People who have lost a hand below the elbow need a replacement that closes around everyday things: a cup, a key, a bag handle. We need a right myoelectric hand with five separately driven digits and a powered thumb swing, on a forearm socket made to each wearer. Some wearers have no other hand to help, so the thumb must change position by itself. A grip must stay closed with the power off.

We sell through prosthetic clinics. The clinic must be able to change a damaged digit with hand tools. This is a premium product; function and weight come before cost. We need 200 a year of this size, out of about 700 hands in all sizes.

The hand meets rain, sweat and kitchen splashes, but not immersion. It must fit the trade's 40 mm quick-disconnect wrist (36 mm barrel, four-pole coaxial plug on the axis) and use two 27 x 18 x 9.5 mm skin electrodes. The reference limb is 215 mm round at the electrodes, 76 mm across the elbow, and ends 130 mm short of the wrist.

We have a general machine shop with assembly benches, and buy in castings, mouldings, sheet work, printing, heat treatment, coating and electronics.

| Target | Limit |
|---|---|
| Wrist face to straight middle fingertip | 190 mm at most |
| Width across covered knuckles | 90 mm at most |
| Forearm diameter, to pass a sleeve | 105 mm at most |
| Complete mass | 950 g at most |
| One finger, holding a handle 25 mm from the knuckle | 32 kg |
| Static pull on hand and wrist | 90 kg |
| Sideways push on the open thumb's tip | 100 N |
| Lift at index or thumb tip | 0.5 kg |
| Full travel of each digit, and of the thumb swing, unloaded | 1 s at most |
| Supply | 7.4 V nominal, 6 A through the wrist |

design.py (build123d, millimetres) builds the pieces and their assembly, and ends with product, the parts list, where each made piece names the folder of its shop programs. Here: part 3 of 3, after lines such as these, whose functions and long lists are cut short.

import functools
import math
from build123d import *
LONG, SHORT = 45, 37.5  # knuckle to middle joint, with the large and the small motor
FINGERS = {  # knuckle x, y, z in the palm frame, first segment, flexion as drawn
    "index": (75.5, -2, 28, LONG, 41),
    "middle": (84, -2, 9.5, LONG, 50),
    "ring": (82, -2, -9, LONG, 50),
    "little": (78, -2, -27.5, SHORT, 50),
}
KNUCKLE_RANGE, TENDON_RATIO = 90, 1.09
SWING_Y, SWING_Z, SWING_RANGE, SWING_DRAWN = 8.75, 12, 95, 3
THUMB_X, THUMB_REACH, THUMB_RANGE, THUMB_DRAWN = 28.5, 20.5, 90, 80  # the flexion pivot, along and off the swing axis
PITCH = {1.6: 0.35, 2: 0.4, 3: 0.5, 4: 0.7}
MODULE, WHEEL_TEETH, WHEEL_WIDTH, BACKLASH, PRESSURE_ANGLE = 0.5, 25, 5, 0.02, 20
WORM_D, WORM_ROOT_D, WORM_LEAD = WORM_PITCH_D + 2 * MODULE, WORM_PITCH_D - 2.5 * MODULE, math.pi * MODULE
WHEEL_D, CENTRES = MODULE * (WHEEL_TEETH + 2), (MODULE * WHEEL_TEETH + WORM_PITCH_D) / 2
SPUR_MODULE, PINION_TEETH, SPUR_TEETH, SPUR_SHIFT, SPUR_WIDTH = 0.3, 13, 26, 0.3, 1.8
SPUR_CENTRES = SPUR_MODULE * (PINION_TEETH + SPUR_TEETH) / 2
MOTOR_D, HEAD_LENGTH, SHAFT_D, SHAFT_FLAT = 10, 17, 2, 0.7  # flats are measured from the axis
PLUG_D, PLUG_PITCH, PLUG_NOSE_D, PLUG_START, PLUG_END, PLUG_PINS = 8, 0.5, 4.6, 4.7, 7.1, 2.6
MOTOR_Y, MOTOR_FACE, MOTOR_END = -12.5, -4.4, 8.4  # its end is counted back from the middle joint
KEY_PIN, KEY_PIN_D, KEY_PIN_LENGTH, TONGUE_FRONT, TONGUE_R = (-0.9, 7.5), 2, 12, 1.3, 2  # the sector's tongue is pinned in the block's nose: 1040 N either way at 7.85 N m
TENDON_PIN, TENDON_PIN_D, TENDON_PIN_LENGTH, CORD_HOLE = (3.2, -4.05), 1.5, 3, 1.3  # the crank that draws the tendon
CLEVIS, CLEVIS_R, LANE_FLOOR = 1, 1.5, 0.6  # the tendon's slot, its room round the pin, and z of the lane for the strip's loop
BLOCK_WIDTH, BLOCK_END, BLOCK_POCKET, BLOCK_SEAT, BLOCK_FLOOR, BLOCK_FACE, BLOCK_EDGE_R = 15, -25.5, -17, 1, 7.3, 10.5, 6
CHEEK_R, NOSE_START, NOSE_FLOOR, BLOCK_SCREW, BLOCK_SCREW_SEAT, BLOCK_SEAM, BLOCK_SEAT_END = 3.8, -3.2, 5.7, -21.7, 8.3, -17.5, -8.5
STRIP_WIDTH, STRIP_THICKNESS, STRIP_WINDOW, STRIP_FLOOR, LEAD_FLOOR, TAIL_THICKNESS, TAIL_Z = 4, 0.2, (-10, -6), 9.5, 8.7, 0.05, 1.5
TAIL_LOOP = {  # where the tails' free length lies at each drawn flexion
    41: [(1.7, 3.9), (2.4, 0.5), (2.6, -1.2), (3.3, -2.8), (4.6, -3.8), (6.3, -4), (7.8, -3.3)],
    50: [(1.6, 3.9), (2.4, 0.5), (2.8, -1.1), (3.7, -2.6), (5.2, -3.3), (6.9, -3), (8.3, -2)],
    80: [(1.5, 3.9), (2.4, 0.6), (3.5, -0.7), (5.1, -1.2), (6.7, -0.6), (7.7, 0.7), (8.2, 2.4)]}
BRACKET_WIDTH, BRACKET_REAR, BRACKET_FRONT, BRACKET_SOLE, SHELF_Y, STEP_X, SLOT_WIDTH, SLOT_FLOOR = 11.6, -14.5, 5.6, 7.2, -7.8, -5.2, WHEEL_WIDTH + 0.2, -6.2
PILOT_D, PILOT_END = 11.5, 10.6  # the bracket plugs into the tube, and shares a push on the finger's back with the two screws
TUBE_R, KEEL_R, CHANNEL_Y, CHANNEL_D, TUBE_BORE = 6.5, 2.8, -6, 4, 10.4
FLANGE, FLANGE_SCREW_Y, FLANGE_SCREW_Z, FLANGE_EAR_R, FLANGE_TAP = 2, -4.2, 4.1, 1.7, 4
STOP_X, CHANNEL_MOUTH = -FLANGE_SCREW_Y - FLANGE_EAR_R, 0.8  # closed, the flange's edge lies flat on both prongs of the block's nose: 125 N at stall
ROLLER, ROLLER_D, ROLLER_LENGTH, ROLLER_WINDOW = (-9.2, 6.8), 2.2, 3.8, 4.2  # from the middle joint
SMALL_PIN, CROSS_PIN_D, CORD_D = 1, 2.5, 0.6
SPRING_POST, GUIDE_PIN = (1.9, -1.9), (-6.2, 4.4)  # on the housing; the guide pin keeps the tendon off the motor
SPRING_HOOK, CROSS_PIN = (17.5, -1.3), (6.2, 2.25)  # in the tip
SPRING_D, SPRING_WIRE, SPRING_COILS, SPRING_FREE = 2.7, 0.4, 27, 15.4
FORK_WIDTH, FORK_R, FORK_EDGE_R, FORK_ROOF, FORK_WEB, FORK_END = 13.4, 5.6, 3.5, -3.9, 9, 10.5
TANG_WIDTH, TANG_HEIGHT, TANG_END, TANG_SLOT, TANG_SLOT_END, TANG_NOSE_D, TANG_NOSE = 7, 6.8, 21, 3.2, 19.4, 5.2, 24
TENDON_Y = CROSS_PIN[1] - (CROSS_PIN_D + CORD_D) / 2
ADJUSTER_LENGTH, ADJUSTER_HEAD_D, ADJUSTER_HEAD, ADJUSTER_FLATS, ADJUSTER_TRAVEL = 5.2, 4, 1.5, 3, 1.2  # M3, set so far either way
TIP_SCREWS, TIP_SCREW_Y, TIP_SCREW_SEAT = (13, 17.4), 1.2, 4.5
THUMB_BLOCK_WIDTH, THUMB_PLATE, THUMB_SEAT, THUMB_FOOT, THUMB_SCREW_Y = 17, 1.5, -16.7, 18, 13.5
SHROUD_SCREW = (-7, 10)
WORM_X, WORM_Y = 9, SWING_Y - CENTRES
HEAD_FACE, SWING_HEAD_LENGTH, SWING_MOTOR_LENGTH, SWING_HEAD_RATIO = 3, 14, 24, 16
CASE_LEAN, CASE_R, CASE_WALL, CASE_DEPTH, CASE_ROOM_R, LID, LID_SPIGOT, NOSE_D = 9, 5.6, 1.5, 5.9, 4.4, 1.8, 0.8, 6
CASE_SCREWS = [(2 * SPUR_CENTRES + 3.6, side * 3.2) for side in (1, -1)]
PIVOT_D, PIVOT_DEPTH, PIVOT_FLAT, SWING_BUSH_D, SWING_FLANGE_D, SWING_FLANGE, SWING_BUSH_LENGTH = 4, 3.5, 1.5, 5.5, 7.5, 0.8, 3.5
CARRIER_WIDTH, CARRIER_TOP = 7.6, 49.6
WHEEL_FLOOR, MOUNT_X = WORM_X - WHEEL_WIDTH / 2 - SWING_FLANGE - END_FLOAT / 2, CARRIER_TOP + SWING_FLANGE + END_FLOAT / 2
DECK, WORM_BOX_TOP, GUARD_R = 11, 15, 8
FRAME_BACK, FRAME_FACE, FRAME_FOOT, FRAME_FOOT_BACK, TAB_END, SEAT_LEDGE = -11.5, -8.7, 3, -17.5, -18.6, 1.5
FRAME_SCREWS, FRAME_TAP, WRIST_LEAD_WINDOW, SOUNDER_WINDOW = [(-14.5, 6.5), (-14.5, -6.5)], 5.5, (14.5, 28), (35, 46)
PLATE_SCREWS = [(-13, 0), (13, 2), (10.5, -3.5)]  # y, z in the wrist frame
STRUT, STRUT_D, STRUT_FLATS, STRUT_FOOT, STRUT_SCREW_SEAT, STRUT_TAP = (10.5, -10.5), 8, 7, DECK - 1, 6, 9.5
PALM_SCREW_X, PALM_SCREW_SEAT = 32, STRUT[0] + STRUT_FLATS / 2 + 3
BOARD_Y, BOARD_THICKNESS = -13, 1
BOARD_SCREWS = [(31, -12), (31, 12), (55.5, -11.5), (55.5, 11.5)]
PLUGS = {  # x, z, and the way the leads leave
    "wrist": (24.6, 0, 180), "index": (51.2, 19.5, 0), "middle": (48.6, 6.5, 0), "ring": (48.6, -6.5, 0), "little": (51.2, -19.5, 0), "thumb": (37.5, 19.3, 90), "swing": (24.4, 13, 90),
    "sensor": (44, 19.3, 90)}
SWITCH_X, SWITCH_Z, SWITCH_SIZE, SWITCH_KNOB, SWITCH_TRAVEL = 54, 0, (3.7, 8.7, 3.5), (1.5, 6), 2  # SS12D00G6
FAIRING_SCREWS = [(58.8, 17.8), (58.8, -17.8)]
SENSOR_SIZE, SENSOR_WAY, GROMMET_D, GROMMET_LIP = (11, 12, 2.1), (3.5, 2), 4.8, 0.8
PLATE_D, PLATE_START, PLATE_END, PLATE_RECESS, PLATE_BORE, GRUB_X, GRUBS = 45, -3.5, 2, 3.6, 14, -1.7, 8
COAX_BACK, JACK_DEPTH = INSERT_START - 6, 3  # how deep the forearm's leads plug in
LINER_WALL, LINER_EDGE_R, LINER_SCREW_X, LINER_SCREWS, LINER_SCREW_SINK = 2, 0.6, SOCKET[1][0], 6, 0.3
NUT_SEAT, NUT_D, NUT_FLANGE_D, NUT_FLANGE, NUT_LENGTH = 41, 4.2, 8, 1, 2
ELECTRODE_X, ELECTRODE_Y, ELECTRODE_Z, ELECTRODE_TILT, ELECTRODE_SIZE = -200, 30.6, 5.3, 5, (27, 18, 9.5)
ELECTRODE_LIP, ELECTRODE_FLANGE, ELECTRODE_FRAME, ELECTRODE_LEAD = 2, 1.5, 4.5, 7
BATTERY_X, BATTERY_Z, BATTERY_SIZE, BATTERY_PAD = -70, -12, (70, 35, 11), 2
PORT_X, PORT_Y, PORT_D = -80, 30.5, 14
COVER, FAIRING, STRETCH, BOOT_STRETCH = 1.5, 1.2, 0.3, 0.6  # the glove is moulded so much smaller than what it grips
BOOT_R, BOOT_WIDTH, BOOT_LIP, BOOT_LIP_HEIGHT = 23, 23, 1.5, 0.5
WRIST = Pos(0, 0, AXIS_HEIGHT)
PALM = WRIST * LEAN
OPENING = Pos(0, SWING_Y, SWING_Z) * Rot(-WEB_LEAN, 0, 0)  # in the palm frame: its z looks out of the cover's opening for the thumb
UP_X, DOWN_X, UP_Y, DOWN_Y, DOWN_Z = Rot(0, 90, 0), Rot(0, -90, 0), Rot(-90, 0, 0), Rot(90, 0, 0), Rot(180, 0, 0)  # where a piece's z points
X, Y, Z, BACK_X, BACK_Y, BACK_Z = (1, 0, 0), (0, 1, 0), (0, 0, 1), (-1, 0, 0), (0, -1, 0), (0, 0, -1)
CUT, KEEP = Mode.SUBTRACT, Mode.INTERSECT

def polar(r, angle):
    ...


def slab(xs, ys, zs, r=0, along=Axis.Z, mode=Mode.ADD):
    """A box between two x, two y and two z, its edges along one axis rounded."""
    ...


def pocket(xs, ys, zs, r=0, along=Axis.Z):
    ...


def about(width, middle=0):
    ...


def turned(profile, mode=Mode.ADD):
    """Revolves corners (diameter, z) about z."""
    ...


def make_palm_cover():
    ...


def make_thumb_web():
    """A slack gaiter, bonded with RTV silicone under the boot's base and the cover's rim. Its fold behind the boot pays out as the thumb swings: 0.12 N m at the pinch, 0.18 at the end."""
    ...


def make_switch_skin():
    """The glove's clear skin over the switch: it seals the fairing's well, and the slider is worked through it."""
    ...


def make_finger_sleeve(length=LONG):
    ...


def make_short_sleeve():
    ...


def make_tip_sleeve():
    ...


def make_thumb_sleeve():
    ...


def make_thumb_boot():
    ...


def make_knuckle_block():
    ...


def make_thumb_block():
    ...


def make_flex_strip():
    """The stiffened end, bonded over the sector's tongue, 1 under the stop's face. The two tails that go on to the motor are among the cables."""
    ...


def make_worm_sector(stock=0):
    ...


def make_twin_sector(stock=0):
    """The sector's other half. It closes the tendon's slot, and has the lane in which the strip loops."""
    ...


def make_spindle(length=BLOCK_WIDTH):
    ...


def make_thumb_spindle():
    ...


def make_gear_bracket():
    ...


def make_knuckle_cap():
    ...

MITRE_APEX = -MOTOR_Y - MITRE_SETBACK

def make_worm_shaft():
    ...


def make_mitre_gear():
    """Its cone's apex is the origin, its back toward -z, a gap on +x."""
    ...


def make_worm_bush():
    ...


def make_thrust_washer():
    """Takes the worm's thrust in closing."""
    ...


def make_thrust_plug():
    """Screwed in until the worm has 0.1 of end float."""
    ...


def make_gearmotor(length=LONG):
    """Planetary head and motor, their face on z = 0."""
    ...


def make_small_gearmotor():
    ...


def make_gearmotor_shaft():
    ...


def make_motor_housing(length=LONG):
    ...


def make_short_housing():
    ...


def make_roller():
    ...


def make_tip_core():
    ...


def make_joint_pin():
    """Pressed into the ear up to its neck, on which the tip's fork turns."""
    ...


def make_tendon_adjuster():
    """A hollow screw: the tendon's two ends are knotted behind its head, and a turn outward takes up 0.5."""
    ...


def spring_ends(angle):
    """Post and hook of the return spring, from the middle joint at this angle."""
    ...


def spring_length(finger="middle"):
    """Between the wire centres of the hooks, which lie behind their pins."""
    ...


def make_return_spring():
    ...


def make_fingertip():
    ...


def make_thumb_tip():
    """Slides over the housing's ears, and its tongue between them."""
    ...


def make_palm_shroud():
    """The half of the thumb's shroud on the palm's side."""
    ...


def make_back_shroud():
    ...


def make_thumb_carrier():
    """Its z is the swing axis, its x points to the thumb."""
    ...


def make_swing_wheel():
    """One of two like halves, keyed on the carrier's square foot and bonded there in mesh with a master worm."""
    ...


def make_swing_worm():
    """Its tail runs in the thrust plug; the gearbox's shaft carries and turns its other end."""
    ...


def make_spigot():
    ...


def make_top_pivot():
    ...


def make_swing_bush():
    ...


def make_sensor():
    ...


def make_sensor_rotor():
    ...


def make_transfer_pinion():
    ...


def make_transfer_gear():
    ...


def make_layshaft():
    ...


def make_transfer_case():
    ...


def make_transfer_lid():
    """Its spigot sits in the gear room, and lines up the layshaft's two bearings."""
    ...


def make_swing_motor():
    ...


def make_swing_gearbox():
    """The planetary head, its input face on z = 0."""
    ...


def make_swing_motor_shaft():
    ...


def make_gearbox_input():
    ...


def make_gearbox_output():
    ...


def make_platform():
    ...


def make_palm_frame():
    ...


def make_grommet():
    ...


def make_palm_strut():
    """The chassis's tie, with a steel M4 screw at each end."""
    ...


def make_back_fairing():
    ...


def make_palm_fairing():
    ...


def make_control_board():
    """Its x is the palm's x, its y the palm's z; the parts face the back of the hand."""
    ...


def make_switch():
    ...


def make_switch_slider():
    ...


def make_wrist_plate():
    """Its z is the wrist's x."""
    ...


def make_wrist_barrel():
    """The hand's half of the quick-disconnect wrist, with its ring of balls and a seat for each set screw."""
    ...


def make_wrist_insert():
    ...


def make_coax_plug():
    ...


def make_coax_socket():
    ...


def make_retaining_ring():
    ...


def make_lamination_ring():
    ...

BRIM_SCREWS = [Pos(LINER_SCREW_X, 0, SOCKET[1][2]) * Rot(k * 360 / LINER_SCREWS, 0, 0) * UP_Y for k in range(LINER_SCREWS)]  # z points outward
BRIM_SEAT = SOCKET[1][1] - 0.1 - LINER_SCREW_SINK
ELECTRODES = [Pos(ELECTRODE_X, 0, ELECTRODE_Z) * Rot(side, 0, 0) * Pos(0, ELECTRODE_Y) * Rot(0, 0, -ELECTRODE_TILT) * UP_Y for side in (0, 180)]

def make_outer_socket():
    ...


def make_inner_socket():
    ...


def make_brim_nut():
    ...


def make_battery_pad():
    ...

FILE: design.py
def make_electrode():
    long, wide, thick = ELECTRODE_SIZE
    with BuildPart() as electrode:
        slab(about(long), about(wide), (0, thick), 3)
        slab(about(long + 2 * ELECTRODE_LIP), about(wide + 2 * ELECTRODE_LIP), (0, ELECTRODE_FLANGE), 3 + ELECTRODE_LIP)  # the limb presses it on its shoulder
        pocket(about(2 * JACK_DEPTH, long / 2), about(5), about(2.4, ELECTRODE_LEAD), 0.5, Axis.X)  # keyed socket
        for x in (-9, 0, 9):  # two signal contacts and ground
            slab(about(4, x), about(12), (-0.8, 0), 1.5)
    return electrode.part


def make_battery():
    long, wide, thick = BATTERY_SIZE
    with BuildPart() as pack:
        slab(about(long), about(wide), (0, thick), 2.5, Axis.X)
        pocket(about(2 * JACK_DEPTH, -long / 2), about(9), about(5, thick / 2), 1, Axis.X)  # keyed socket, toward the brim
    return pack.part


def make_charge_port():
    with BuildPart() as port:
        turned([(0, -8), (PORT_D, -8), (PORT_D, -1.5), (PORT_D + 3, -1.5), (PORT_D + 3, 0), (PORT_D + 2, 0.5), (9, 0.5), (8, -0.5), (0, -0.5)])
    return port.part


# ================================================================ standard parts
HEADS = {("ISO4762", 1.6): (3, 1.6, 1.5), ("ISO4762", 2): (3.8, 2, 1.5), ("ISO7380", 3): (5.7, 1.65, 2), ("ISO7380", 4): (7.6, 2.2, 2.5), ("ISO7045", 1.6): (3.2, 1.3, 1.2), ("ISO7045", 2): (4, 1.6, 1.5),
         ("ISO10642", 2): (4.5, 1.25, 1.3), ("ISO4026", 2): (2, 0, 0.9)}  # across, high, recess


def make_screw(standard, d, length):
    across, high, recess = HEADS[standard, d]
    head = {"ISO4762": [(d, 0), (across, 0), (across, high - 0.15), (across - 0.3, high)], "ISO10642": [(d, -high), (across, 0)], "ISO4026": [(d, 0)]}
    head = head.get(standard, [(d, 0), (across, 0), (across, 0.2 * high), (0.85 * across, 0.6 * high), (0.5 * across, high)])
    with BuildPart() as screw:
        turned([(0, -length), (0.76 * d, -length), (d, 0.12 * d - length), *head, (0, head[-1][1])])
        with BuildSketch(Plane.XY.offset(head[-1][1])):
            RegularPolygon(recess / 2, 6, major_radius=False)
        extrude(amount=-0.8, mode=CUT)
    return screw.part


def make_pin(d, length):
    """ISO 8734."""
    with BuildPart() as pin:
        turned([(0, 0), (0.8 * d, 0), (d, d / 10), (d, length - d / 10), (0.8 * d, length), (0, length)])
    return pin.part


# ================================================================ places
def base(digit):
    """The frame of a digit's block."""
    if digit == "thumb":
        return CARRIER * Plane((THUMB_REACH, 0, THUMB_X), x_dir=(1, 0, 0), z_dir=(0, -1, 0)).location
    return PALM * Pos(*FINGERS[digit][:3])


def flexion(digit):
    return THUMB_DRAWN if digit == "thumb" else FINGERS[digit][4]


def segment(digit):
    return base(digit) * Rot(0, 0, flexion(digit))


def ear(digit):
    """The middle joint, on the first segment."""
    return segment(digit) * Pos(LONG if digit == "thumb" else FINGERS[digit][3], MOTOR_Y)


def tip(finger):
    return ear(finger) * Rot(0, 0, TENDON_RATIO * flexion(finger))


SWING = PALM * Plane((0, SWING_Y, SWING_Z), x_dir=(0, 0, 1), z_dir=(1, 0, 0)).location
CARRIER = SWING * Rot(0, 0, -SWING_DRAWN)
DIGITS = [*FINGERS, "thumb"]
LARGE = [d for d in DIGITS if d != "little"]
PLATE = WRIST * UP_X
SWING_WORM = PALM * Plane((WORM_X, WORM_Y, SWING_Z), x_dir=(0, 1, 0), z_dir=(0, 0, -1)).location
SWING_TURN = Rot(0, 0, WHEEL_TEETH * SWING_DRAWN)
CASE = PALM * Plane((WORM_X, WORM_Y, HEAD_FACE - SWING_HEAD_LENGTH), x_dir=polar(1, -CASE_LEAN), z_dir=(0, 0, -1)).location
LAY, SWING_MOTOR = CASE * Pos(SPUR_CENTRES, 0), CASE * Pos(2 * SPUR_CENTRES, 0)
FIRST_STAGE, SECOND_STAGE = Pos(0, 0, CASE_WALL + 0.2), Pos(0, 0, CASE_DEPTH - 0.2 - SPUR_WIDTH)
SENSOR = Pos(0, 0, MOUNT_X + SWING_BUSH_LENGTH)
BOARD = PALM * Pos(0, BOARD_Y, 0) * DOWN_Y
SWITCH = BOARD * Pos(SWITCH_X, SWITCH_Z, BOARD_THICKNESS)


def worm(digit):
    return segment(digit) * Pos(-CENTRES, 0) * DOWN_Y


def worm_turned(digit):
    return worm(digit) * Rot(0, 0, WHEEL_TEETH * flexion(digit))


def motor(digit, x=MOTOR_FACE):
    return segment(digit) * Plane((x, MOTOR_Y, 0), x_dir=(0, -1, 0), z_dir=(-1, 0, 0)).location


def motor_turned(digit, x=MOTOR_FACE):
    return motor(digit, x) * Rot(0, 0, -WHEEL_TEETH * flexion(digit))


def spring_place(finger):
    post, hook = spring_ends(TENDON_RATIO * flexion(finger))
    way = (hook - post).normalized()
    return ear(finger) * Plane(post - way * (SMALL_PIN + SPRING_WIRE) / 2, x_dir=way.cross(Vector(Z)), z_dir=way).location


def at(place, x=0, y=0, z=0):
    return [round(v, 3) for v in (place * Pos(x, y, z)).position]


def way(place, x=0, y=0, z=1):
    return [round(v, 5) for v in ((place * Pos(x, y, z)).position - place.position).normalized()]


if __name__ == "__main__":
    block, strip, sector, spindle, bracket, cap = make_knuckle_block(), make_flex_strip(), make_worm_sector(), make_spindle(), make_gear_bracket(), make_knuckle_cap()
    worm_shaft, mitre, bush, plug, gearmotor, motor_shaft = make_worm_shaft(), make_mitre_gear(), make_worm_bush(), make_thrust_plug(), make_gearmotor(), make_gearmotor_shaft()
    housing, roller, core, joint_pin, spring, fingertip = make_motor_housing(), make_roller(), make_tip_core(), make_joint_pin(), make_return_spring(), make_fingertip()
    sleeve, tip_sleeve, swing_bush, pinion, gear, electrode = make_finger_sleeve(), make_tip_sleeve(), make_swing_bush(), make_transfer_pinion(), make_transfer_gear(), make_electrode()
    flange_screw, tip_screw, lid_screw = make_screw("ISO4762", 1.6, 5), make_screw("ISO7045", 1.6, 3), make_screw("ISO7045", 1.6, 4)
    digit_screw, frame_screw, board_screw, shroud_screw = make_screw("ISO7380", 3, 12), make_screw("ISO7380", 3, 8), make_screw("ISO7045", 2, 5), make_screw("ISO10642", 2, 5)
    grub, brim_screw, small_pin, post, cross_pin = make_screw("ISO4026", 2, 6), make_screw("ISO7380", 3, 5), make_pin(SMALL_PIN, 6), make_pin(SMALL_PIN, 8), make_pin(CROSS_PIN_D, 12)
    brim_nut, washer, adjuster, tendon_pin, strut_screw = make_brim_nut(), make_thrust_washer(), make_tendon_adjuster(), make_pin(TENDON_PIN_D, TENDON_PIN_LENGTH), make_screw("ISO7380", 4, 12)
    key_pin, twin_sector, swing_wheel = make_pin(KEY_PIN_D, KEY_PIN_LENGTH), make_twin_sector(), make_swing_wheel()
    SIDES = (1, -1)

    assembly = Compound(children=[
        WRIST * make_outer_socket(),  # Outer socket-1
        WRIST * make_inner_socket(),  # Inner socket-1
        *[WRIST * place * Pos(0, 0, BRIM_SEAT) * brim_screw for place in BRIM_SCREWS],  # Brim screw
        *[WRIST * place * electrode for place in ELECTRODES],  # Electrode
        *[WRIST * place * Pos(0, 0, NUT_SEAT) * brim_nut for place in BRIM_SCREWS],  # Brim nut
        WRIST * Pos(BATTERY_X, 0, BATTERY_Z) * make_battery_pad(),  # Battery pad-1
        WRIST * Pos(BATTERY_X, 0, BATTERY_Z) * make_battery(),  # Battery-1
        WRIST * Pos(PORT_X, PORT_Y, 0) * UP_Y * make_charge_port(),  # Charge port-1
        PLATE * make_lamination_ring(),  # Lamination ring-1
        PLATE * make_wrist_insert(),  # Wrist insert-1
        PLATE * make_retaining_ring(),  # Retaining ring-1
        PLATE * make_coax_plug(),  # Coax plug-1
        PLATE * make_wrist_barrel(),  # Wrist barrel-1
        PLATE * make_coax_socket(),  # Coax socket-1
        PLATE * make_wrist_plate(),  # Wrist plate-1
        *[PLATE * Rot(0, 0, k * 360 / GRUBS) * Pos(PLATE_D / 2, 0, GRUB_X) * UP_X * grub for k in range(GRUBS)],  # Set screw
        *[WRIST * Pos(PLATE_START + PLATE_RECESS, y, z) * DOWN_X * frame_screw for y, z in PLATE_SCREWS],  # Plate screw
        PALM * make_platform(),  # Platform-1
        PALM * make_palm_frame(),  # Palm frame-1
        PALM * Pos(MOUNT_X, *SENSOR_WAY) * UP_X * make_grommet(),  # Grommet-1
        *[PALM * Pos(DECK + FRAME_FOOT, y, z) * UP_X * frame_screw for y, z in FRAME_SCREWS],  # Frame screw
        PALM * Pos(STRUT_FOOT, *STRUT) * UP_X * make_palm_strut(),  # Palm strut-1

        PALM * Pos(STRUT_SCREW_SEAT, *STRUT) * DOWN_X * strut_screw,  # Strut screw-1
        PALM * Pos(MOUNT_X + SWING_BUSH_LENGTH, *STRUT) * UP_X * strut_screw,  # Strut screw-2
        BOARD * make_control_board(),  # Control board-1
        *[BOARD * Pos(x, y, BOARD_THICKNESS) * board_screw for x, y in BOARD_SCREWS],  # Board screw
        SWITCH * make_switch(),  # Switch-1
        SWITCH * Pos(0, -SWITCH_TRAVEL / 2) * make_switch_slider(),  # Switch slider-1
        PALM * make_back_fairing(),  # Back fairing-1
        *[PALM * Pos(x, FRAME_BACK - 2, z) * DOWN_Y * board_screw for x, z in FAIRING_SCREWS],  # Fairing screw
        PALM * make_palm_fairing(),  # Palm fairing-1
        PALM * Pos(PALM_SCREW_X, PALM_SCREW_SEAT, STRUT[1]) * UP_Y * frame_screw,  # Palm screw-1
        PALM * make_switch_skin(),  # Switch skin-1
        PALM * make_palm_cover(),  # Palm cover-1
        *[base(f) * block for f in FINGERS],  # Knuckle block
        *[base(f) * Pos(BLOCK_SCREW, BLOCK_SCREW_SEAT) * UP_Y * digit_screw for f in FINGERS],  # Digit screw
        base("thumb") * make_thumb_block(),  # Thumb block-1
        base("thumb") * Pos(THUMB_SEAT - CARRIER_WIDTH, THUMB_SCREW_Y) * DOWN_X * digit_screw,  # Digit screw-5
        *[base(d) * strip for d in DIGITS],  # Flex strip
        *[base(d) * sector for d in DIGITS],  # Worm sector
        *[base(d) * twin_sector for d in DIGITS],  # Twin sector
        *[base(d) * Pos(*KEY_PIN, -KEY_PIN_LENGTH / 2) * key_pin for d in DIGITS],  # Key pin
        *[base(f) * spindle for f in FINGERS],  # Spindle
        base("thumb") * make_thumb_spindle(),  # Thumb spindle-1
        *[segment(d) * bracket for d in DIGITS],  # Gear bracket
        *[segment(d) * cap for d in DIGITS],  # Knuckle cap
        *[place * bush for place in (*map(worm, DIGITS), SWING_WORM)],  # Worm bush
        *[place * washer for place in (*map(worm, DIGITS), SWING_WORM)],  # Thrust washer
        *[place * DOWN_Z * plug for place in (*map(worm, DIGITS), SWING_WORM)],  # Thrust plug
        *[worm_turned(d) * worm_shaft for d in DIGITS],  # Worm shaft
        *[worm_turned(d) * Pos(0, 0, MITRE_APEX) * mitre for d in DIGITS],  # Mitre gear
        *[motor_turned(d, -CENTRES) * mitre for d in DIGITS],  # Mitre gear
        *[motor(d) * gearmotor for d in LARGE],  # Gearmotor
        *[motor_turned(d) * motor_shaft for d in LARGE],  # Gearmotor shaft
        motor("little") * make_small_gearmotor(),  # Small gearmotor-1
        motor_turned("little") * motor_shaft,  # Small gearmotor shaft-1
        *[segment(d) * housing for d in LARGE],  # Motor housing
        segment("little") * make_short_housing(),  # Short housing-1
        *[segment(d) * Pos(BRACKET_FRONT + FLANGE, FLANGE_SCREW_Y, s * FLANGE_SCREW_Z) * UP_X * flange_screw for d in DIGITS for s in SIDES],  # Flange screw
        *[ear(f) * Pos(*ROLLER) * roller for f in FINGERS],  # Roller
        *[ear(f) * Pos(*ROLLER, -3) * small_pin for f in FINGERS],  # Roller pin
        *[ear(f) * Pos(*GUIDE_PIN, -4) * post for f in FINGERS],  # Guide pin
        *[ear(f) * Pos(*SPRING_POST, -4) * post for f in FINGERS],  # Spring post
        *[spring_place(f) * spring for f in FINGERS],  # Return spring
        *[tip(f) * core for f in FINGERS],  # Tip core
        *[ear(d) * turn * joint_pin for d in DIGITS for turn in (Pos(), DOWN_Z)],  # Joint pin
        *[tip(f) * Pos(*SPRING_HOOK, -3) * small_pin for f in FINGERS],  # Hook pin
        *[base(f) * Pos(*TENDON_PIN, 0.05 - WHEEL_WIDTH / 2) * tendon_pin for f in FINGERS],  # Tendon pin
        *[tip(f) * Pos(TANG_NOSE + ADJUSTER_TRAVEL, TENDON_Y) * UP_X * adjuster for f in FINGERS],  # Tendon adjuster
        *[tip(f) * Pos(*CROSS_PIN, -6) * cross_pin for f in FINGERS],  # Cross pin
        *[tip(f) * fingertip for f in FINGERS],  # Fingertip
        *[tip(f) * Pos(x, TIP_SCREW_Y, TIP_SCREW_SEAT) * tip_screw for f in FINGERS for x in TIP_SCREWS],  # Tip screw
        *[segment(f) * sleeve for f in LARGE[:3]],  # Finger sleeve
        segment("little") * make_short_sleeve(),  # Short sleeve-1
        *[tip(f) * tip_sleeve for f in FINGERS],  # Tip sleeve
        segment("thumb") * make_thumb_tip(),  # Thumb tip-1
        segment("thumb") * make_thumb_sleeve(),  # Thumb sleeve-1
        base("thumb") * make_back_shroud(),  # Back shroud-1
        base("thumb") * make_palm_shroud(),  # Palm shroud-1
        *[base("thumb") * Pos(*SHROUD_SCREW) * turn * Pos(0, 0, BOOT_WIDTH / 2 - COVER) * shroud_screw for turn in (Pos(), DOWN_Z)],  # Shroud screw
        base("thumb") * make_thumb_boot(),  # Thumb boot-1
        PALM * OPENING * make_thumb_web(),  # Thumb web-1
        CARRIER * make_thumb_carrier(),  # Thumb carrier-1
        *[CARRIER * Pos(0, 0, WORM_X) * Rot(0, 0, -90) * turn * swing_wheel for turn in (Pos(), DOWN_Z)],  # Swing wheel
        CARRIER * Pos(0, 0, WORM_X - WHEEL_WIDTH / 2) * DOWN_Z * make_spigot(),  # Spigot-1
        CARRIER * Pos(0, 0, CARRIER_TOP) * make_top_pivot(),  # Top pivot-1
        SWING * Pos(0, 0, WHEEL_FLOOR) * DOWN_Z * swing_bush,  # Swing bush-1
        SWING * Pos(0, 0, MOUNT_X) * swing_bush,  # Swing bush-2
        SWING * SENSOR * make_sensor(),  # Sensor-1
        CARRIER * SENSOR * make_sensor_rotor(),  # Sensor rotor-1
        SWING_WORM * SWING_TURN * make_swing_worm(),  # Swing worm-1
        SWING_WORM * SWING_TURN * Pos(0, 0, SWING_Z - HEAD_FACE) * DOWN_Z * make_gearbox_output(),  # Gearbox output-1
        CASE * make_swing_gearbox(),  # Swing gearbox-1
        CASE * make_gearbox_input(),  # Gearbox input-1
        CASE * make_transfer_case(),  # Transfer case-1
        CASE * Pos(0, 0, CASE_DEPTH) * make_transfer_lid(),  # Transfer lid-1
        *[CASE * Pos(x, y, CASE_DEPTH + LID) * lid_screw for x, y in CASE_SCREWS],  # Lid screw
        LAY * make_layshaft(),  # Layshaft-1
        SWING_MOTOR * FIRST_STAGE * pinion,  # Transfer pinion-1
        LAY * FIRST_STAGE * gear,  # Transfer gear-1
        LAY * SECOND_STAGE * pinion,  # Transfer pinion-2
        CASE * SECOND_STAGE * gear,  # Transfer gear-2
        SWING_MOTOR * make_swing_motor(),  # Swing motor-1
        SWING_MOTOR * make_swing_motor_shaft(),  # Swing motor shaft-1
    ])

    # ------------------------------------------------------------ pieces
    ALLOY, GLOVE, BLACK = "aluminium 7075-T6", "#d9ded6 rubber", "#161618 anodised"
    MADE = {
        (ALLOY, "aluminium"): ["Knuckle block", "Thumb block", "Platform", "Palm frame", "Palm strut", "Thumb carrier"],
        (ALLOY, BLACK): ["Gear bracket", "Motor housing", "Short housing", "Tip core", "Wrist plate", "Lamination ring"],
        ("phosphor bronze", "bronze"): ["Worm bush", "Thrust plug", "Swing bush"],
        ("brass C360", "brass"): ["Transfer gear", "Transfer case", "Transfer lid"],
        ("stainless steel 420", "steel"): ["Worm shaft", "Swing worm", "Mitre gear", "Spindle", "Thumb spindle", "Spigot", "Top pivot", "Joint pin", "Worm sector", "Twin sector", "Swing wheel"],
        ("stainless steel 303", "stainless steel"): ["Tendon adjuster", "Layshaft", "Transfer pinion"],
        ("acetal (POM)", "white plastic"): ["Roller"],
        ("FR4", "green"): ["Control board"],
        ("spring steel", "steel"): ["Return spring"],
        ("PA12", "black plastic"): ["Knuckle cap", "Fingertip", "Thumb tip"],
        ("PA12", "#ddd6bc plastic"): ["Back fairing", "Palm fairing", "Back shroud", "Palm shroud", "Inner socket"],
        ("PA12", "#24272b paint"): ["Outer socket"],
        ("silicone", GLOVE): ["Palm cover", "Finger sleeve", "Short sleeve", "Tip sleeve", "Thumb sleeve", "Thumb boot", "Thumb web"],
        ("silicone", "clear"): ["Switch skin"],
    }
    # Every screw in metal, and each tendon adjuster, takes medium thread locker. Digit, frame, strut and plate screws are of class 10.9, flange screws of 12.9.
    STANDARD = {"Brim screw": "ISO7380 M3x5", "Set screw": "ISO4026 M2x6", "Plate screw": "ISO7380 M3x8", "Frame screw": "ISO7380 M3x8", "Palm screw": "ISO7380 M3x8", "Digit screw": "ISO7380 M3x12",
                "Board screw": "ISO7045 M2x5", "Fairing screw": "ISO7045 M2x5", "Shroud screw": "ISO10642 M2x5", "Flange screw": "ISO4762 M1.6x5",
                "Tip screw": "ISO7045 M1.6x3", "Strut screw": "ISO7380 M4x12", "Lid screw": "ISO7045 M1.6x4"}
    PINS = {"Roller pin": "1 x 6", "Hook pin": "1 x 6", "Tendon pin": "1.5 x 3", "Key pin": "2 x 12", "Guide pin": "1 x 8", "Spring post": "1 x 8", "Cross pin": "2.5 x 12"}
    UNITS = {  # what is bought: its parts, with finish and grams
        "coreless DC gear motor 10 x 41, 7.4 V 2.4 W, 3 mNm, 64:1, 470 rpm": [("Gearmotor", "steel", 17), ("Gearmotor shaft", "steel", 0.1)],
        "coreless DC gear motor 10 x 33.5, 7.4 V 1.2 W, 1.5 mNm, 64:1, 470 rpm": [("Small gearmotor", "steel", 14), ("Small gearmotor shaft", "steel", 0.1)],
        "coreless DC motor 10 x 24, 7.4 V 2.4 W, 3 mNm, 30000 rpm": [("Swing motor", "steel", 9.5), ("Swing motor shaft", "steel", 0.1)],
        "planetary gearbox 10 x 14, 16:1": [("Swing gearbox", "steel", 6), ("Gearbox input", "steel", 0.2), ("Gearbox output", "steel", 0.5)],
        "rotary position sensor 11 x 12, 10 kohm, 4 mm D bore": [("Sensor", "black plastic", 0.3), ("Sensor rotor", "white plastic", 0.1)],
        "slide switch SS12D00G6, SPDT 50 V 0.5 A": [("Switch", "steel", 0.3), ("Switch slider", "black plastic", 0.1)],
        "prosthetic quick-disconnect wrist coupling 40 mm, with drive dogs, ball lock and detent ratchet": [("Wrist insert", "steel", 25), ("Wrist barrel", "steel", 60)],
        "coaxial wrist plug and socket (slip ring), 4 poles, 6 A": [("Coax plug", "black plastic", 5), ("Coax socket", "black plastic", 3)],
        "myoelectric electrode 27 x 18 x 9.5 with flange and amplifier, 6 to 8.4 V": [("Electrode", "grey plastic", 4.5)],
        "lithium polymer battery 7.4 V 1300 mAh with protection circuit (8 A), thermistor and 5 A fuse": [("Battery", "#2a4a8a plastic", 58)],
        "magnetic charge port with power button, 8.4 V 6 A": [("Charge port", "black plastic", 5)],
        "polyimide flexible strip with 2 loose tails 0.05 x 1.6, rolled copper 0.009, 1.5 A": [("Flex strip", "#c07a28 plastic", 0.01)],
        "silicone grommet for a 3.2 hole": [("Grommet", "black rubber", 0.05)],
        "flanged press-in nut M3, knurled": [("Brim nut", "stainless steel", 0.4)],
        "self-adhesive hook-and-loop tape 30 wide": [("Battery pad", "black plastic", 1.2)],
        "internal snap ring SB 40": [("Retaining ring", "steel", 3.1)],
        "thrust washer 2.6 x 5 x 0.5, phosphor bronze": [("Thrust washer", "bronze", 0.06)],
    }
    pieces = {name: {"folder": name.lower().replace(" ", "_"), "material": material, "finish": finish} for (material, finish), names in MADE.items() for name in names}
    pieces |= {name: {"bought": size} for name, size in STANDARD.items()}
    pieces |= {name: {"bought": unit, "finish": finish, "grams": grams} for unit, parts in UNITS.items() for name, finish, grams in parts}
    pieces |= {name: {"bought": f"hardened dowel pin {size} (ISO 8734)", "material": "stainless steel 420"} for name, size in PINS.items()}
    pieces["Retaining ring"] |= {"material": "spring steel", "flexible": True}
    pieces["Grommet"]["material"] = "silicone"
    for name in ("Set screw", "Palm screw", "Digit screw", "Tip screw", *PINS):
        pieces[name]["finish"] = "stainless steel"
    thread = lambda male, d, pitch, start, end: {"male": male, "d": d, "pitch": pitch, "from": start, "to": end}
    pieces["Thrust plug"]["threads"] = [thread(True, PLUG_D, PLUG_PITCH, (0, 0, PLUG_START), (0, 0, PLUG_END))]
    pieces["Gear bracket"]["threads"] = [thread(False, PLUG_D, PLUG_PITCH, (-CENTRES, BRACKET_SOLE, 0), (-CENTRES, PLUG_START - 1, 0))]
    pieces["Platform"]["threads"] = [thread(False, PLUG_D, PLUG_PITCH, (WORM_X, WORM_Y, SWING_Z + GUARD_R), (WORM_X, WORM_Y, SWING_Z + PLUG_START - 1))]
    pieces["Brim nut"]["threads"] = [thread(False, 3, 0.5, (0, 0, -NUT_FLANGE), (0, 0, NUT_LENGTH))]
    pieces["Tendon adjuster"]["threads"] = [thread(True, 3, PITCH[3], (0, 0, -ADJUSTER_LENGTH), (0, 0, -1))]
    pieces["Tip core"]["threads"] = [thread(False, 3, PITCH[3], (TANG_NOSE, TENDON_Y, 0), (TANG_SLOT_END, TENDON_Y, 0))]

    def copies(name, count):
        return [f"{name}-{k + 1}" for k in range(count)]

    def hinge(name, on, moves, place, **more):
        return {"name": name, "type": "hinge", "on": on, "moves": moves, "at": at(place), "axis": way(place), **more}

    def put(names, place=None, direction=(0, 0, 1), travel=30, **more):
        step = {"put": [names] if isinstance(names, str) else names, **more}
        return step | {"from": way(place, *direction), "travel": travel} if place else step

    # ------------------------------------------------------------ socket, palm and thumb swing
    bodies = {
        "socket": ["Outer socket-1"],
        "palm": ["Wrist barrel-1", "Coax socket-1", "Wrist plate-1", *copies("Set screw", GRUBS), *copies("Plate screw", 3), "Platform-1", "Palm frame-1", "Grommet-1", *copies("Frame screw", 2), "Palm strut-1",
                 *copies("Strut screw", 2), "Switch skin-1", "Thrust washer-6",
                 "Control board-1", *copies("Board screw", 4), "Switch-1", "Back fairing-1", *copies("Fairing screw", 2), "Palm fairing-1", "Palm screw-1", "Palm cover-1", *copies("Digit screw", 4),
                 "Worm bush-6", "Thrust plug-6", *copies("Swing bush", 2), "Sensor-1", "Swing gearbox-1", "Transfer case-1", "Transfer lid-1", *copies("Lid screw", 2), "Swing motor-1"],
        "slider": ["Switch slider-1"],
        "carrier": ["Thumb carrier-1", *copies("Swing wheel", 2), "Spigot-1", "Top pivot-1", "Sensor rotor-1", "Digit screw-5", "Back shroud-1", "Palm shroud-1", *copies("Shroud screw", 2), "Thumb boot-1", "Thumb web-1"],
        "swing worm": ["Swing worm-1", "Gearbox output-1"],
        "swing input": ["Gearbox input-1", "Transfer gear-2"],
        "swing layshaft": ["Layshaft-1", "Transfer gear-1", "Transfer pinion-2"],
        "swing rotor": ["Swing motor shaft-1", "Transfer pinion-1"],
    }
    # "press" on the glove, the switch's skin and the grommet is the grip of their own stretch, and on the coaxial halves their latches in the coupling
    # "glue" is retaining compound on gears, motors and pins, thread locker on the thrust plugs, RTV silicone on the web and, peelable, on the electrodes, and hook and loop under the battery
    joins = [["Lamination ring-1", "Outer socket-1", "glue"], ["Coax plug-1", "Wrist insert-1", "press"], ["Coax socket-1", "Wrist barrel-1", "press"],
             ["Battery pad-1", "Outer socket-1", "glue"], ["Battery-1", "Battery pad-1", "glue"], *[[nut, "Inner socket-1", "press"] for nut in copies("Brim nut", LINER_SCREWS)],
             ["Charge port-1", "Outer socket-1", "glue"], *[[e, "Inner socket-1", "glue"] for e in copies("Electrode", 2)],
             ["Switch-1", "Control board-1", "solder"], ["Thumb boot-1", "Back shroud-1", "press"], ["Grommet-1", "Palm frame-1", "press"], ["Switch skin-1", "Back fairing-1", "press"],
             ["Worm bush-6", "Platform-1", "press"], ["Swing bush-1", "Platform-1", "press"], ["Swing bush-2", "Palm frame-1", "press"], ["Sensor-1", "Palm frame-1", "glue"],
             ["Swing gearbox-1", "Platform-1", "glue"], ["Swing gearbox-1", "Transfer case-1", "glue"], ["Swing motor-1", "Transfer case-1", "glue"],
             ["Spigot-1", "Thumb carrier-1", "press"], *[[half, "Thumb carrier-1", "glue"] for half in copies("Swing wheel", 2)], ["Top pivot-1", "Thumb carrier-1", "press"],
             ["Transfer gear-2", "Gearbox input-1", "glue"], ["Transfer gear-1", "Layshaft-1", "glue"], ["Transfer pinion-2", "Layshaft-1", "glue"],
             ["Transfer pinion-1", "Swing motor shaft-1", "glue"], ["Thrust plug-6", "Platform-1", "glue"], ["Thumb web-1", "Thumb boot-1", "glue"]]
    joints = [
        hinge("wrist", "socket", "palm", PLATE, holds_by=["Wrist insert-1", "Wrist barrel-1"]),
        {"name": "power", "type": "slide", "on": "palm", "moves": "slider", "at": at(SWITCH), "axis": way(SWITCH, *Y), "range": [0, SWITCH_TRAVEL], "holds_by": ["Switch-1", "Switch slider-1"]},
        hinge("thumb swing", "palm", "carrier", SWING * Pos(0, 0, THUMB_X) * DOWN_Z, range=[-SWING_DRAWN, SWING_RANGE - SWING_DRAWN]),
        *[hinge(name, "palm", name, place) for name, place in (("swing worm", SWING_WORM), ("swing input", CASE), ("swing layshaft", LAY), ("swing rotor", SWING_MOTOR))],
    ]
    stops = [{"joint": "power", "at": end, "between": ["Switch slider-1", "Switch-1"]} for end in (0, SWITCH_TRAVEL)]
    couples = [
        {"follows": "swing worm", "drive": "thumb swing", "ratio": WHEEL_TEETH, "between": ["Swing worm-1", "Swing wheel-1"]},
        {"follows": "swing input", "drive": "swing worm", "ratio": SWING_HEAD_RATIO, "between": ["Gearbox input-1", "Gearbox output-1"], "unit": True},
        {"follows": "swing layshaft", "drive": "swing input", "ratio": -SPUR_TEETH / PINION_TEETH, "between": ["Transfer pinion-2", "Transfer gear-2"]},
        {"follows": "swing rotor", "drive": "swing layshaft", "ratio": -SPUR_TEETH / PINION_TEETH, "between": ["Transfer pinion-1", "Transfer gear-1"]},
    ]
    # 3 mNm x 1600 x 0.73 (planetary) x 0.92 (mitre) x 0.25 (worm on a bronze washer) = 0.8 N m; 30000 rpm / 1600 = 112 degrees a second. The worms hold without current.
    # The rated torque, half of that at stall, is for strokes of about a second.
    drives = [{"joint": "thumb swing", "by": ["Swing motor-1", "Swing motor shaft-1"], "rated": 0.4, "peak": 0.8, "speed": 112, "brake": False}]
    springs, order = [], []

    # ------------------------------------------------------------ the five digit modules
    for n, d in enumerate(DIGITS, 1):
        thumb, small = d == "thumb", d not in LARGE
        size = None if small else LARGE.index(d) + 1
        case, shaft, tube = ("Small gearmotor-1", "Small gearmotor shaft-1", "Short housing-1") if small else (f"Gearmotor-{size}", f"Gearmotor shaft-{size}", f"Motor housing-{size}")
        root, seat, axle = ("carrier", "Thumb block-1", "Thumb spindle-1") if thumb else ("palm", f"Knuckle block-{n}", f"Spindle-{n}")
        glove = "Thumb sleeve-1" if thumb else "Short sleeve-1" if small else f"Finger sleeve-{n}"
        pair = lambda name: [f"{name}-{2 * n - 1}", f"{name}-{2 * n}"]
        here, driver, knuckle = segment(d), f"Mitre gear-{n + 5}", f"{d} knuckle"
        bodies[root] += [seat, axle, f"Worm sector-{n}", f"Twin sector-{n}", f"Key pin-{n}", f"Flex strip-{n}"]
        bodies[d] = [f"Gear bracket-{n}", f"Knuckle cap-{n}", f"Worm bush-{n}", f"Thrust washer-{n}", f"Thrust plug-{n}", case, tube, *pair("Flange screw"), glove]
        bodies[f"{d} worm"], bodies[f"{d} motor"] = [f"Worm shaft-{n}", f"Mitre gear-{n}"], [shaft, driver]
        joins += [[axle, seat, "press"], *[[f"Key pin-{n}", piece, "glue"] for piece in (seat, f"Worm sector-{n}", f"Twin sector-{n}")], [f"Flex strip-{n}", f"Worm sector-{n}", "glue"],
                  [f"Twin sector-{n}", f"Worm sector-{n}", "glue"], [f"Worm bush-{n}", f"Gear bracket-{n}", "press"], [f"Knuckle cap-{n}", f"Gear bracket-{n}", "glue"],
                  [case, f"Gear bracket-{n}", "glue"], [f"Mitre gear-{n}", f"Worm shaft-{n}", "glue"], [driver, shaft, "glue"], [glove, tube, "press"],
                  [f"Thrust plug-{n}", f"Gear bracket-{n}", "glue"], *[[pin, tube, "press"] for pin in pair("Joint pin")]]
        span = [-flexion(d), (THUMB_RANGE if thumb else KNUCKLE_RANGE) - flexion(d)]
        joints += [hinge(knuckle, root, d, here, range=span), hinge(f"{d} worm", d, f"{d} worm", worm(d)), hinge(f"{d} motor", d, f"{d} motor", motor(d))]
        stops += [{"joint": knuckle, "at": end, "between": [piece, seat]} for end, piece in zip(span, (f"Gear bracket-{n}", tube))]
        couples += [{"follows": f"{d} worm", "drive": knuckle, "ratio": WHEEL_TEETH, "between": [f"Worm shaft-{n}", f"Worm sector-{n}"]},
                    {"follows": f"{d} motor", "drive": f"{d} worm", "ratio": -1, "between": [driver, f"Mitre gear-{n}"]}]
        drives += [{"joint": knuckle, "by": [case, shaft], "rated": 0.2 if small else 0.4, "peak": 0.4 if small else 0.8, "speed": 112, "brake": False}]
        order += [{"group": f"{d} gearmotor", "steps": [put([case, shaft]), put(driver, here, BACK_X)]}]
        order += [{"group": f"{d} sector", "steps": [put(f"Worm sector-{n}"), *[put(f"Tendon pin-{n}", here, Z)] * (not thumb), put(f"Twin sector-{n}", here, Z)]}]
        steps = [put(f"Gear bracket-{n}"), put(f"Worm bush-{n}", here, Y), put(f"Thrust washer-{n}", here, Y), put(f"Worm shaft-{n}", here, Y), put(f"Thrust plug-{n}", here, Y), put(f"Mitre gear-{n}", here, BACK_Y),
                 put(f"@{d} gearmotor", here, X), put(f"Knuckle cap-{n}", here, BACK_X), put(f"@{d} sector", here, X), put(seat, base(d), Y, 40), put(axle, here, Z),
                 put(f"Key pin-{n}", here, Z), put(f"Flex strip-{n}", base(d), Y), put(tube, here, X, 50), put(pair("Flange screw"), here, X, 50)]
        bodies[d] += pair("Joint pin")
        joint_pins = [put(pin, here, side) for pin, side in zip(pair("Joint pin"), (Z, BACK_Z))]
        if thumb:
            bodies[d] += ["Thumb tip-1"]
            steps += [put("Thumb tip-1", here, X), *joint_pins, put(glove, here, X, 90), put("Palm shroud-1", here, Z), put("Shroud screw-1", here, Z),
                      put("Back shroud-1", here, BACK_Z), put("Shroud screw-2", here, BACK_Z), put("Thumb boot-1", base(d), BACK_X, 45)]
        else:
            tube_pins, tip_pins = ([f"{name}-{n}" for name in names] for names in (("Roller pin", "Guide pin", "Spring post"), ("Hook pin", "Cross pin")))
            bodies[root] += [f"Tendon pin-{n}"]
            bodies[d] += [f"Roller-{n}", *tube_pins, f"Return spring-{n}"]
            bodies[f"{d} tip"] = [f"Tip core-{n}", *tip_pins, f"Tendon adjuster-{n}", f"Fingertip-{n}", *pair("Tip screw"), f"Tip sleeve-{n}"]
            joins += [*[[pin, tube, "glue"] for pin in tube_pins], *[[pin, f"Tip core-{n}", "glue"] for pin in tip_pins], [f"Tip sleeve-{n}", f"Fingertip-{n}", "press"],
                      [f"Tendon pin-{n}", f"Worm sector-{n}", "glue"]]
            joints += [hinge(f"{d} middle joint", d, f"{d} tip", ear(d), range=[TENDON_RATIO * end for end in span])]
            stops += [{"joint": f"{d} middle joint", "at": TENDON_RATIO * span[0], "between": [f"Tip core-{n}", tube]}]
            couples += [{"follows": f"{d} middle joint", "drive": knuckle, "ratio": TENDON_RATIO, "cable": True}]  # the tendon strays up to 5 degrees from this even ratio
            springs += [{"copy": f"Return spring-{n}", "from": [d, at(spring_place(d))], "to": [f"{d} tip", at(spring_place(d), z=spring_length(d))]}]
            steps += [put(f"Roller-{n}", here, Y), put(tube_pins[:2], here, Z), put(glove, here, X, 50), put(f"Return spring-{n}", spring_place(d), Z), put(tube_pins[2], here, Z),
                      put(f"Tip core-{n}", spring_place(d), Z), *joint_pins, put(tip_pins, here, Z), put(f"Tendon adjuster-{n}", tip(d), X), put(f"Fingertip-{n}", tip(d), X),
                      put(pair("Tip screw"), here, Z), put(f"Tip sleeve-{n}", tip(d), (1, 0.15, 0), 35)]
        order += [{"group": d, "steps": steps}]

    order += [
        {"group": "swing drive", "steps": [
            put("Transfer case-1"), put(["Swing gearbox-1", "Gearbox input-1", "Gearbox output-1"], CASE, BACK_Z), put(["Swing motor-1", "Swing motor shaft-1"], CASE, BACK_Z), put("Layshaft-1", CASE),
            put("Transfer pinion-1", CASE), put("Transfer gear-1", CASE), put("Transfer pinion-2", CASE), put("Transfer gear-2", CASE), put("Transfer lid-1", CASE), put(copies("Lid screw", 2), CASE)]},
        {"group": "carrier", "steps": [put("Thumb carrier-1"), put("Swing wheel-1", SWING, BACK_Z), put("Swing wheel-2", SWING, BACK_Z), put("Spigot-1", SWING, BACK_Z), put("Top pivot-1", SWING)]},
        {"group": "frame", "steps": [put("Palm frame-1"), put("Swing bush-2", SWING, BACK_Z, 50), put("Grommet-1", PALM, X)]},
        {"group": "board", "steps": [put("Control board-1"), put(["Switch-1", "Switch slider-1"], BOARD)]},
        {"group": "barrel", "steps": [put("Wrist barrel-1"), put("Coax socket-1", PLATE)]},
        {"group": "hand", "steps": [  # the key reaches the thumb's screw past the strut with the thumb swung 20 degrees
            put("Platform-1"), put("Swing bush-1", SWING), put("Worm bush-6", PALM), put("Thrust washer-6", PALM), put("Palm strut-1", PALM, X), put("Strut screw-1", PALM, BACK_X),
            put("Wrist plate-1", PLATE, BACK_Z), put(copies("Plate screw", 3), PLATE, BACK_Z),
            # The wrist lead's plug passes the plate's bore and the platform's empty slot, later the frame's window, and goes into the board before the fairings close
            put("@barrel", PLATE, BACK_Z), *[put(f"Set screw-{k + 1}", PLATE, (*polar(1, k * 360 / GRUBS), 0)) for k in range(GRUBS)],
            put("@carrier", SWING), put("Swing worm-1", PALM, lead=WORM_LEAD, at=at(SWING_WORM), travel=15), put("Thrust plug-6", PALM), put("@swing drive", PALM, BACK_Z, 45),
            put("@frame", PALM, X, 60), put([*copies("Frame screw", 2), "Strut screw-2"], PALM, X, 60), put(["Sensor-1", "Sensor rotor-1"], SWING), put("@board", BOARD), put(copies("Board screw", 4), BOARD),
            *[put(f"@{f}", PALM, X, 40) for f in FINGERS], put(copies("Digit screw", 4), PALM, Y), put("@thumb", CARRIER, X, 40), put("Digit screw-5", CARRIER, BACK_X, 12.5),
            put("Back fairing-1", WRIST, BACK_Y), put(copies("Fairing screw", 2), PALM, BACK_Y), put("Palm fairing-1", PALM, Y), put("Palm screw-1", PALM, Y), put("Switch skin-1", PALM, BACK_Y),
            put("Thumb web-1", PALM * OPENING, Z, 60), put("Palm cover-1", PALM, X, 150)]},
        put("Outer socket-1"), put("Lamination ring-1", PLATE), put("Battery pad-1", WRIST, BACK_X, 230), put("Battery-1", WRIST, BACK_X, 230), put("Charge port-1", WRIST, Y),
        {"group": "liner", "steps": [put("Inner socket-1"), *[put(f"Electrode-{n}", WRIST * place, BACK_Z, 15) for n, place in enumerate(ELECTRODES, 1)],
                                     *[put(f"Brim nut-{n}", WRIST * place, BACK_Z, 30) for n, place in enumerate(BRIM_SCREWS, 1)]]},
        # The leads are plugged into the coaxial plug outside the wrist, and into battery and electrodes outside the brim
        {"group": "coupling", "steps": [put("Wrist insert-1"), put("Coax plug-1", PLATE, BACK_Z)]},
        put("@coupling", PLATE), put("Retaining ring-1", PLATE), put("@liner", WRIST, (-1, 0, 0.02), 145),
        *[put(f"Brim screw-{n}", WRIST * place) for n, place in enumerate(BRIM_SCREWS, 1)], put("@hand", PLATE),
    ]

    # ------------------------------------------------------------ cables
    # 6 to 8.4 V, 5 A: battery with a 5 A fuse, power button in the charge port (6 A), coaxial slip ring (6 A), two AWG 24 leads and two 3 A contacts a pole into the board, its 5 A fuse,
    # and a transistor that the slide switch opens to cut all drives.
    # 3.3 V, 0.1 A: the board's regulator, for processor, radio, motion sensor and the thumb's position sensor (three cores to its plug).
    # The processor reads the pack through a divider, warns with a sounder from 6.8 V down, and from 6.4 V only opens the hand.
    # Six motors on six interlocked H-bridges, 1.4 A at stall on a charged pack (the little finger's 0.7 A); two PTFE leads from each motor's plug.
    # The processor reads the shunts and keeps their sum under 4.5 A: in a full grip the digits are pulsed tight three at a time, while the worms hold the others.
    # A digit's leads end on its flexible strip, inside the block. The strip's two tails lie loose on each other, and cross the knuckle in a lane of their own beside the tendon's clevis:
    # a free loop 17 long that rolls from R3.3 open to R2.6 closed. Its copper, in the middle of each tail, works through 0.2 % of strain; IPC-2223 allows 0.3 in a moving circuit.
    # From there they are bonded along the motor to its terminals. A loop in the palm gives the thumb's swing.
    # Two electrodes: three cores each to the coaxial plug; their signals cross the wrist to two dividers (8.4 V to 2.6) at the processor. Their leads and the battery's have 150 to spare, and plugs.
    def cable(d, finish, *runs):
        """Each run is a body, a frame, and points in that frame."""
        points = [(body, Vector(at(place, *p))) for body, place, *more in runs for p in more]
        legs = [(b - a).normalized() for (_, a), (_, b) in zip(points, points[1:])]
        ways = [(before + after).normalized() for before, after in zip([legs[0], *legs], [*legs, legs[-1]])]
        return {"d": d, "finish": finish, "through": [[body, list(p), [round(v, 3) for v in w]] for (body, p), w in zip(points, ways)]}

    def into_plug(name, aside, mouth=2.2):
        x, z, leaves = PLUGS[name]
        return "palm", BOARD * Pos(x, z, BOARD_THICKNESS + 0.9) * Rot(0, 0, leaves), (mouth + 1.5, aside), (mouth, aside)

    AMBER, POLES = "#c07a28 plastic", ((1, "red plastic"), (-1, "black plastic"))
    cables = [
        cable(2.4, "black rubber", ("socket", WRIST, (BATTERY_X - BATTERY_SIZE[0] / 2 + JACK_DEPTH, 0, BATTERY_Z + BATTERY_SIZE[2] / 2), (-113, 0, -5), (-118, 0, 3), (-111, -4, 10), (-92, -12, 3), (-58, -12, 2),
                                    (-49, -3, 2), (-58, 6, 2), (-76, 0, 2), (-94, -7, 6), (-103, 1, 5), (-96, 9, 3), (-87, 11, 2.5), (PORT_X - 2, 17, 2), (PORT_X - 2, PORT_Y - 8, 2))),
        cable(2.4, "black rubber", ("socket", WRIST, (PORT_X + 2, PORT_Y - 8, 2), (PORT_X + 2, 13, 5), (-78, -6, 7), (-70, -14, 7), (-62, -6, 7), (-56, 3, 7), (-44, 3, 4), (-36, 0, 1), (COAX_BACK + JACK_DEPTH, 0, 1))),
        *[cable(1.6, "grey rubber", ("socket", WRIST * place, (ELECTRODE_SIZE[0] / 2 - JACK_DEPTH, 0, ELECTRODE_LEAD)),
                ("socket", WRIST, (-170, s * 34, 5), (-140, s * 27, 9), (-105, s * 22, 12), (-62, s * 19, 11), (-54, s * 13, 14), (-62, s * 7, 18), (-108, s * 8, 25), (-116, s * 7, 19), (-108, s * 6, 13),
                 (-60, s * 5, 11.5), (-44, s * 5, 8), (-33, s * 4, 4), (COAX_BACK + JACK_DEPTH, s * 4, 4))) for s, place in zip(SIDES, ELECTRODES)],
        cable(0.8, "grey plastic", ("palm", PALM, (MOUNT_X + 4.8, SENSOR_WAY[0], SWING_Z - SENSOR_SIZE[0] / 2), (MOUNT_X + 5.4, SENSOR_WAY[0], SENSOR_WAY[1] + 1.4), (MOUNT_X + 4.2, *SENSOR_WAY),
                                    (MOUNT_X + 3, *SENSOR_WAY), (MOUNT_X - 1, *SENSOR_WAY), (MOUNT_X - 2.5, *SENSOR_WAY), (44, -5, 8), (44, -7.8, 15), (44, -8, 22), (44, -10.5, 26), (44, -14, 25.8)), into_plug("sensor", 0)),
    ]
    for k, (size, colour) in enumerate([(0.8, "white"), (0.8, "yellow"), *[(1.1, "black")] * 2, *[(1.1, "red")] * 2]):  # one lead to each of the plug's six contacts
        pin, z = 1.5 * (k - 2.5), -2.6 - 1.2 * k
        cables += [cable(size, f"{colour} plastic", ("palm", WRIST, (-5, -1, -0.8 * pin), (PLATE_END, -2.5, 0.7 * z + 0.2)),
                         ("palm", PALM, (5, -5.3, z + 0.6), (9, -6.5, z), (13.5, -7, z + 2), (16.4, -9.4, -0.8 * pin), (16.7, -12.5, -0.8 * pin), (18.2, -14.7, -pin)), into_plug("wrist", pin, 3.3))]

    for s, colour in POLES:
        cables += [cable(0.5, colour, ("palm", SWING_MOTOR, (2 * s, 0, -SWING_MOTOR_LENGTH), (2 * s, 1, -SWING_MOTOR_LENGTH - 1)), ("palm", PALM, (22 + s, -8, 14.5), (23.5 + s, -10.5, 19), (24.4 + 0.6 * s, -14, 19.8)), into_plug("swing", -0.6 * s))]
        for d in DIGITS:
            root, pin, leaf = "carrier" if d == "thumb" else "palm", 0.6 * s, TAIL_THICKNESS * (s > 0)
            terminal = (LONG if d == "thumb" else FINGERS[d][3]) - MOTOR_END - 1.9
            turns = ((BRACKET_FRONT, 17), *[(PILOT_END + 1 + 2 * k, 17 + (60 * s - 17) * k / 6) for k in range(7)], (terminal - 1.5, 60 * s), (terminal, 60 * s))
            on_motor = [(x, MOTOR_Y + y, across) for x, turn in turns for y, across in [polar(MOTOR_D / 2 + TAIL_THICKNESS + leaf, turn)]]
            on_strip = [Vector(TONGUE_FRONT - TONGUE_R, STRIP_FLOOR - TONGUE_R, TAIL_Z) + polar(TONGUE_R + STRIP_THICKNESS, turn) for turn in (90, 60, 30)] * (s > 0)
            loop = [(x + leaf, y + leaf, TAIL_Z) for x, y in ((TONGUE_FRONT + STRIP_THICKNESS, BLOCK_FLOOR), *TAIL_LOOP[flexion(d)])]
            cables += [cable(TAIL_THICKNESS, AMBER, (root, base(d), *on_strip, *loop), (d, segment(d), *on_motor))]
            through_block = (root, base(d), (STRIP_WINDOW[0] + 1.2, LEAD_FLOOR - 0.7, pin), (-12, 7.9, pin), (-15.6, 7.9, pin), (-17.4, 6.2, pin), (-17.6, 2, pin))
            if d == "thumb":
                onward = [(root, base(d), (-18.6, pin - 1, -4.5)), ("palm", PALM, (29 + pin, 1, 11), (31 + pin, 0, 5), (36 + pin, -3, 4), (36 + pin, -7.5, 12), (36 + pin, -8.2, 21.5),
                                                                    (37.5 + pin, -11.5, 24.6), (37.5 + pin, -14, 24.3))]
            else:
                inward = -math.copysign(3.5, FINGERS[d][2])
                onward = [(root, base(d), (-17.6, -6, inward + pin), (-17.9, -11, inward + pin), (-19.6, -12.9, inward + pin))]
            cables += [cable(0.5, colour, through_block, *onward, into_plug(d, -pin if d == "thumb" else pin))]
        for f in FINGERS:  # the two strands of the pre-stretched UHMWPE tendon, 650 N each, from its bight round the tendon pin, past a whipping, to the adjuster
            z, under = (CORD_D / 2 + 0.02) * s, lambda pin, d, angle=-90: Vector(*pin, z) + polar((d + CORD_D) / 2, angle)
            crank = base(f) * Pos(*TENDON_PIN, -CLEVIS / 2) * Rot(0, 0, flexion(f))
            bight = [polar((TENDON_PIN_D + CORD_D) / 2, 180 - s * angle) for angle in (0, 50, 100)]
            cables += [cable(CORD_D, "white cord", ("palm", crank, *bight), (f, segment(f), (BRACKET_FRONT + CHANNEL_MOUTH, CHANNEL_Y + CORD_D, z)),
                             (f, ear(f), under(ROLLER, ROLLER_D), (GUIDE_PIN[0], GUIDE_PIN[1] + (SMALL_PIN + CORD_D) / 2, z)),
                             (f"{f} tip", tip(f), under(CROSS_PIN, CROSS_PIN_D, -130), under(CROSS_PIN, CROSS_PIN_D), (FORK_END, TENDON_Y, z), (TANG_NOSE + ADJUSTER_TRAVEL + ADJUSTER_HEAD, TENDON_Y, z)))]

    def pose(swing, thumb, *fingers):
        """A grip, from the open hand's angles."""
        return {"thumb swing": swing - SWING_DRAWN, **{f"{d} knuckle": angle - flexion(d) for d, angle in zip(DIGITS, (*fingers, thumb))}}

    product = {
        "name": "Myoelectric prosthetic hand with forearm socket",
        "yearly": 200,  # right hands of this size, among some 700 of all sizes and both sides
        "pieces": pieces, "bodies": bodies, "joins": joins, "joints": joints, "stops": stops, "couples": couples, "springs": springs, "drives": drives, "cables": cables, "order": order,
        "bends": [["Thumb boot-1", "Thumb sleeve-1"], ["Palm cover-1", "Thumb sleeve-1"]],
        "slings": [["Thumb web-1", "carrier", "palm"]],
        "tools": [{"on": "Tip sleeve-1", "at": at(tip("index"), 33, 10), "payload_kg": 0.5}, {"on": "Thumb sleeve-1", "at": at(segment("thumb"), 66, -1.5), "payload_kg": 0.5}],
        "show": [
            {"move": pose(3, 25, 0, 0, 0, 0), "seconds": 0.8},  # open
            {"move": pose(82, 25, 0, 0, 0, 0) | {"wrist": 60}, "seconds": 1},  # thumb across the palm
            {"move": pose(82, 66, 56, 64, 85, 85), "seconds": 0.9},  # three-finger pinch
            {"move": pose(82, 25, 0, 0, 0, 0), "seconds": 0.8},
            {"move": pose(25, 40, 0, 88, 88, 88), "seconds": 0.9},  # pointing
            {"move": pose(25, 85, 70, 88, 88, 88) | {"wrist": 0}, "seconds": 0.9},  # key grip
            {"move": pose(SWING_DRAWN, *map(flexion, ["thumb", *FINGERS])), "seconds": 0.7},
        ],
        "stands": False, "mounted": ["Inner socket-1"],
        "spec": {
            "grams": 830,  # hand 528; glove, socket, battery and electrodes estimated at 300
            "volts": 7.4,
            "loads": [{"on": "Motor housing-2", "newtons": 314, "way": way(segment("middle"), *BACK_Y), "at": at(segment("middle"), 25, CHANNEL_Y + KEEL_R)},  # 32 kg on a handle in one finger
                      {"on": "Palm frame-1", "newtons": 883, "way": way(WRIST, *X)}],  # 90 kg on the hand
        },
    }
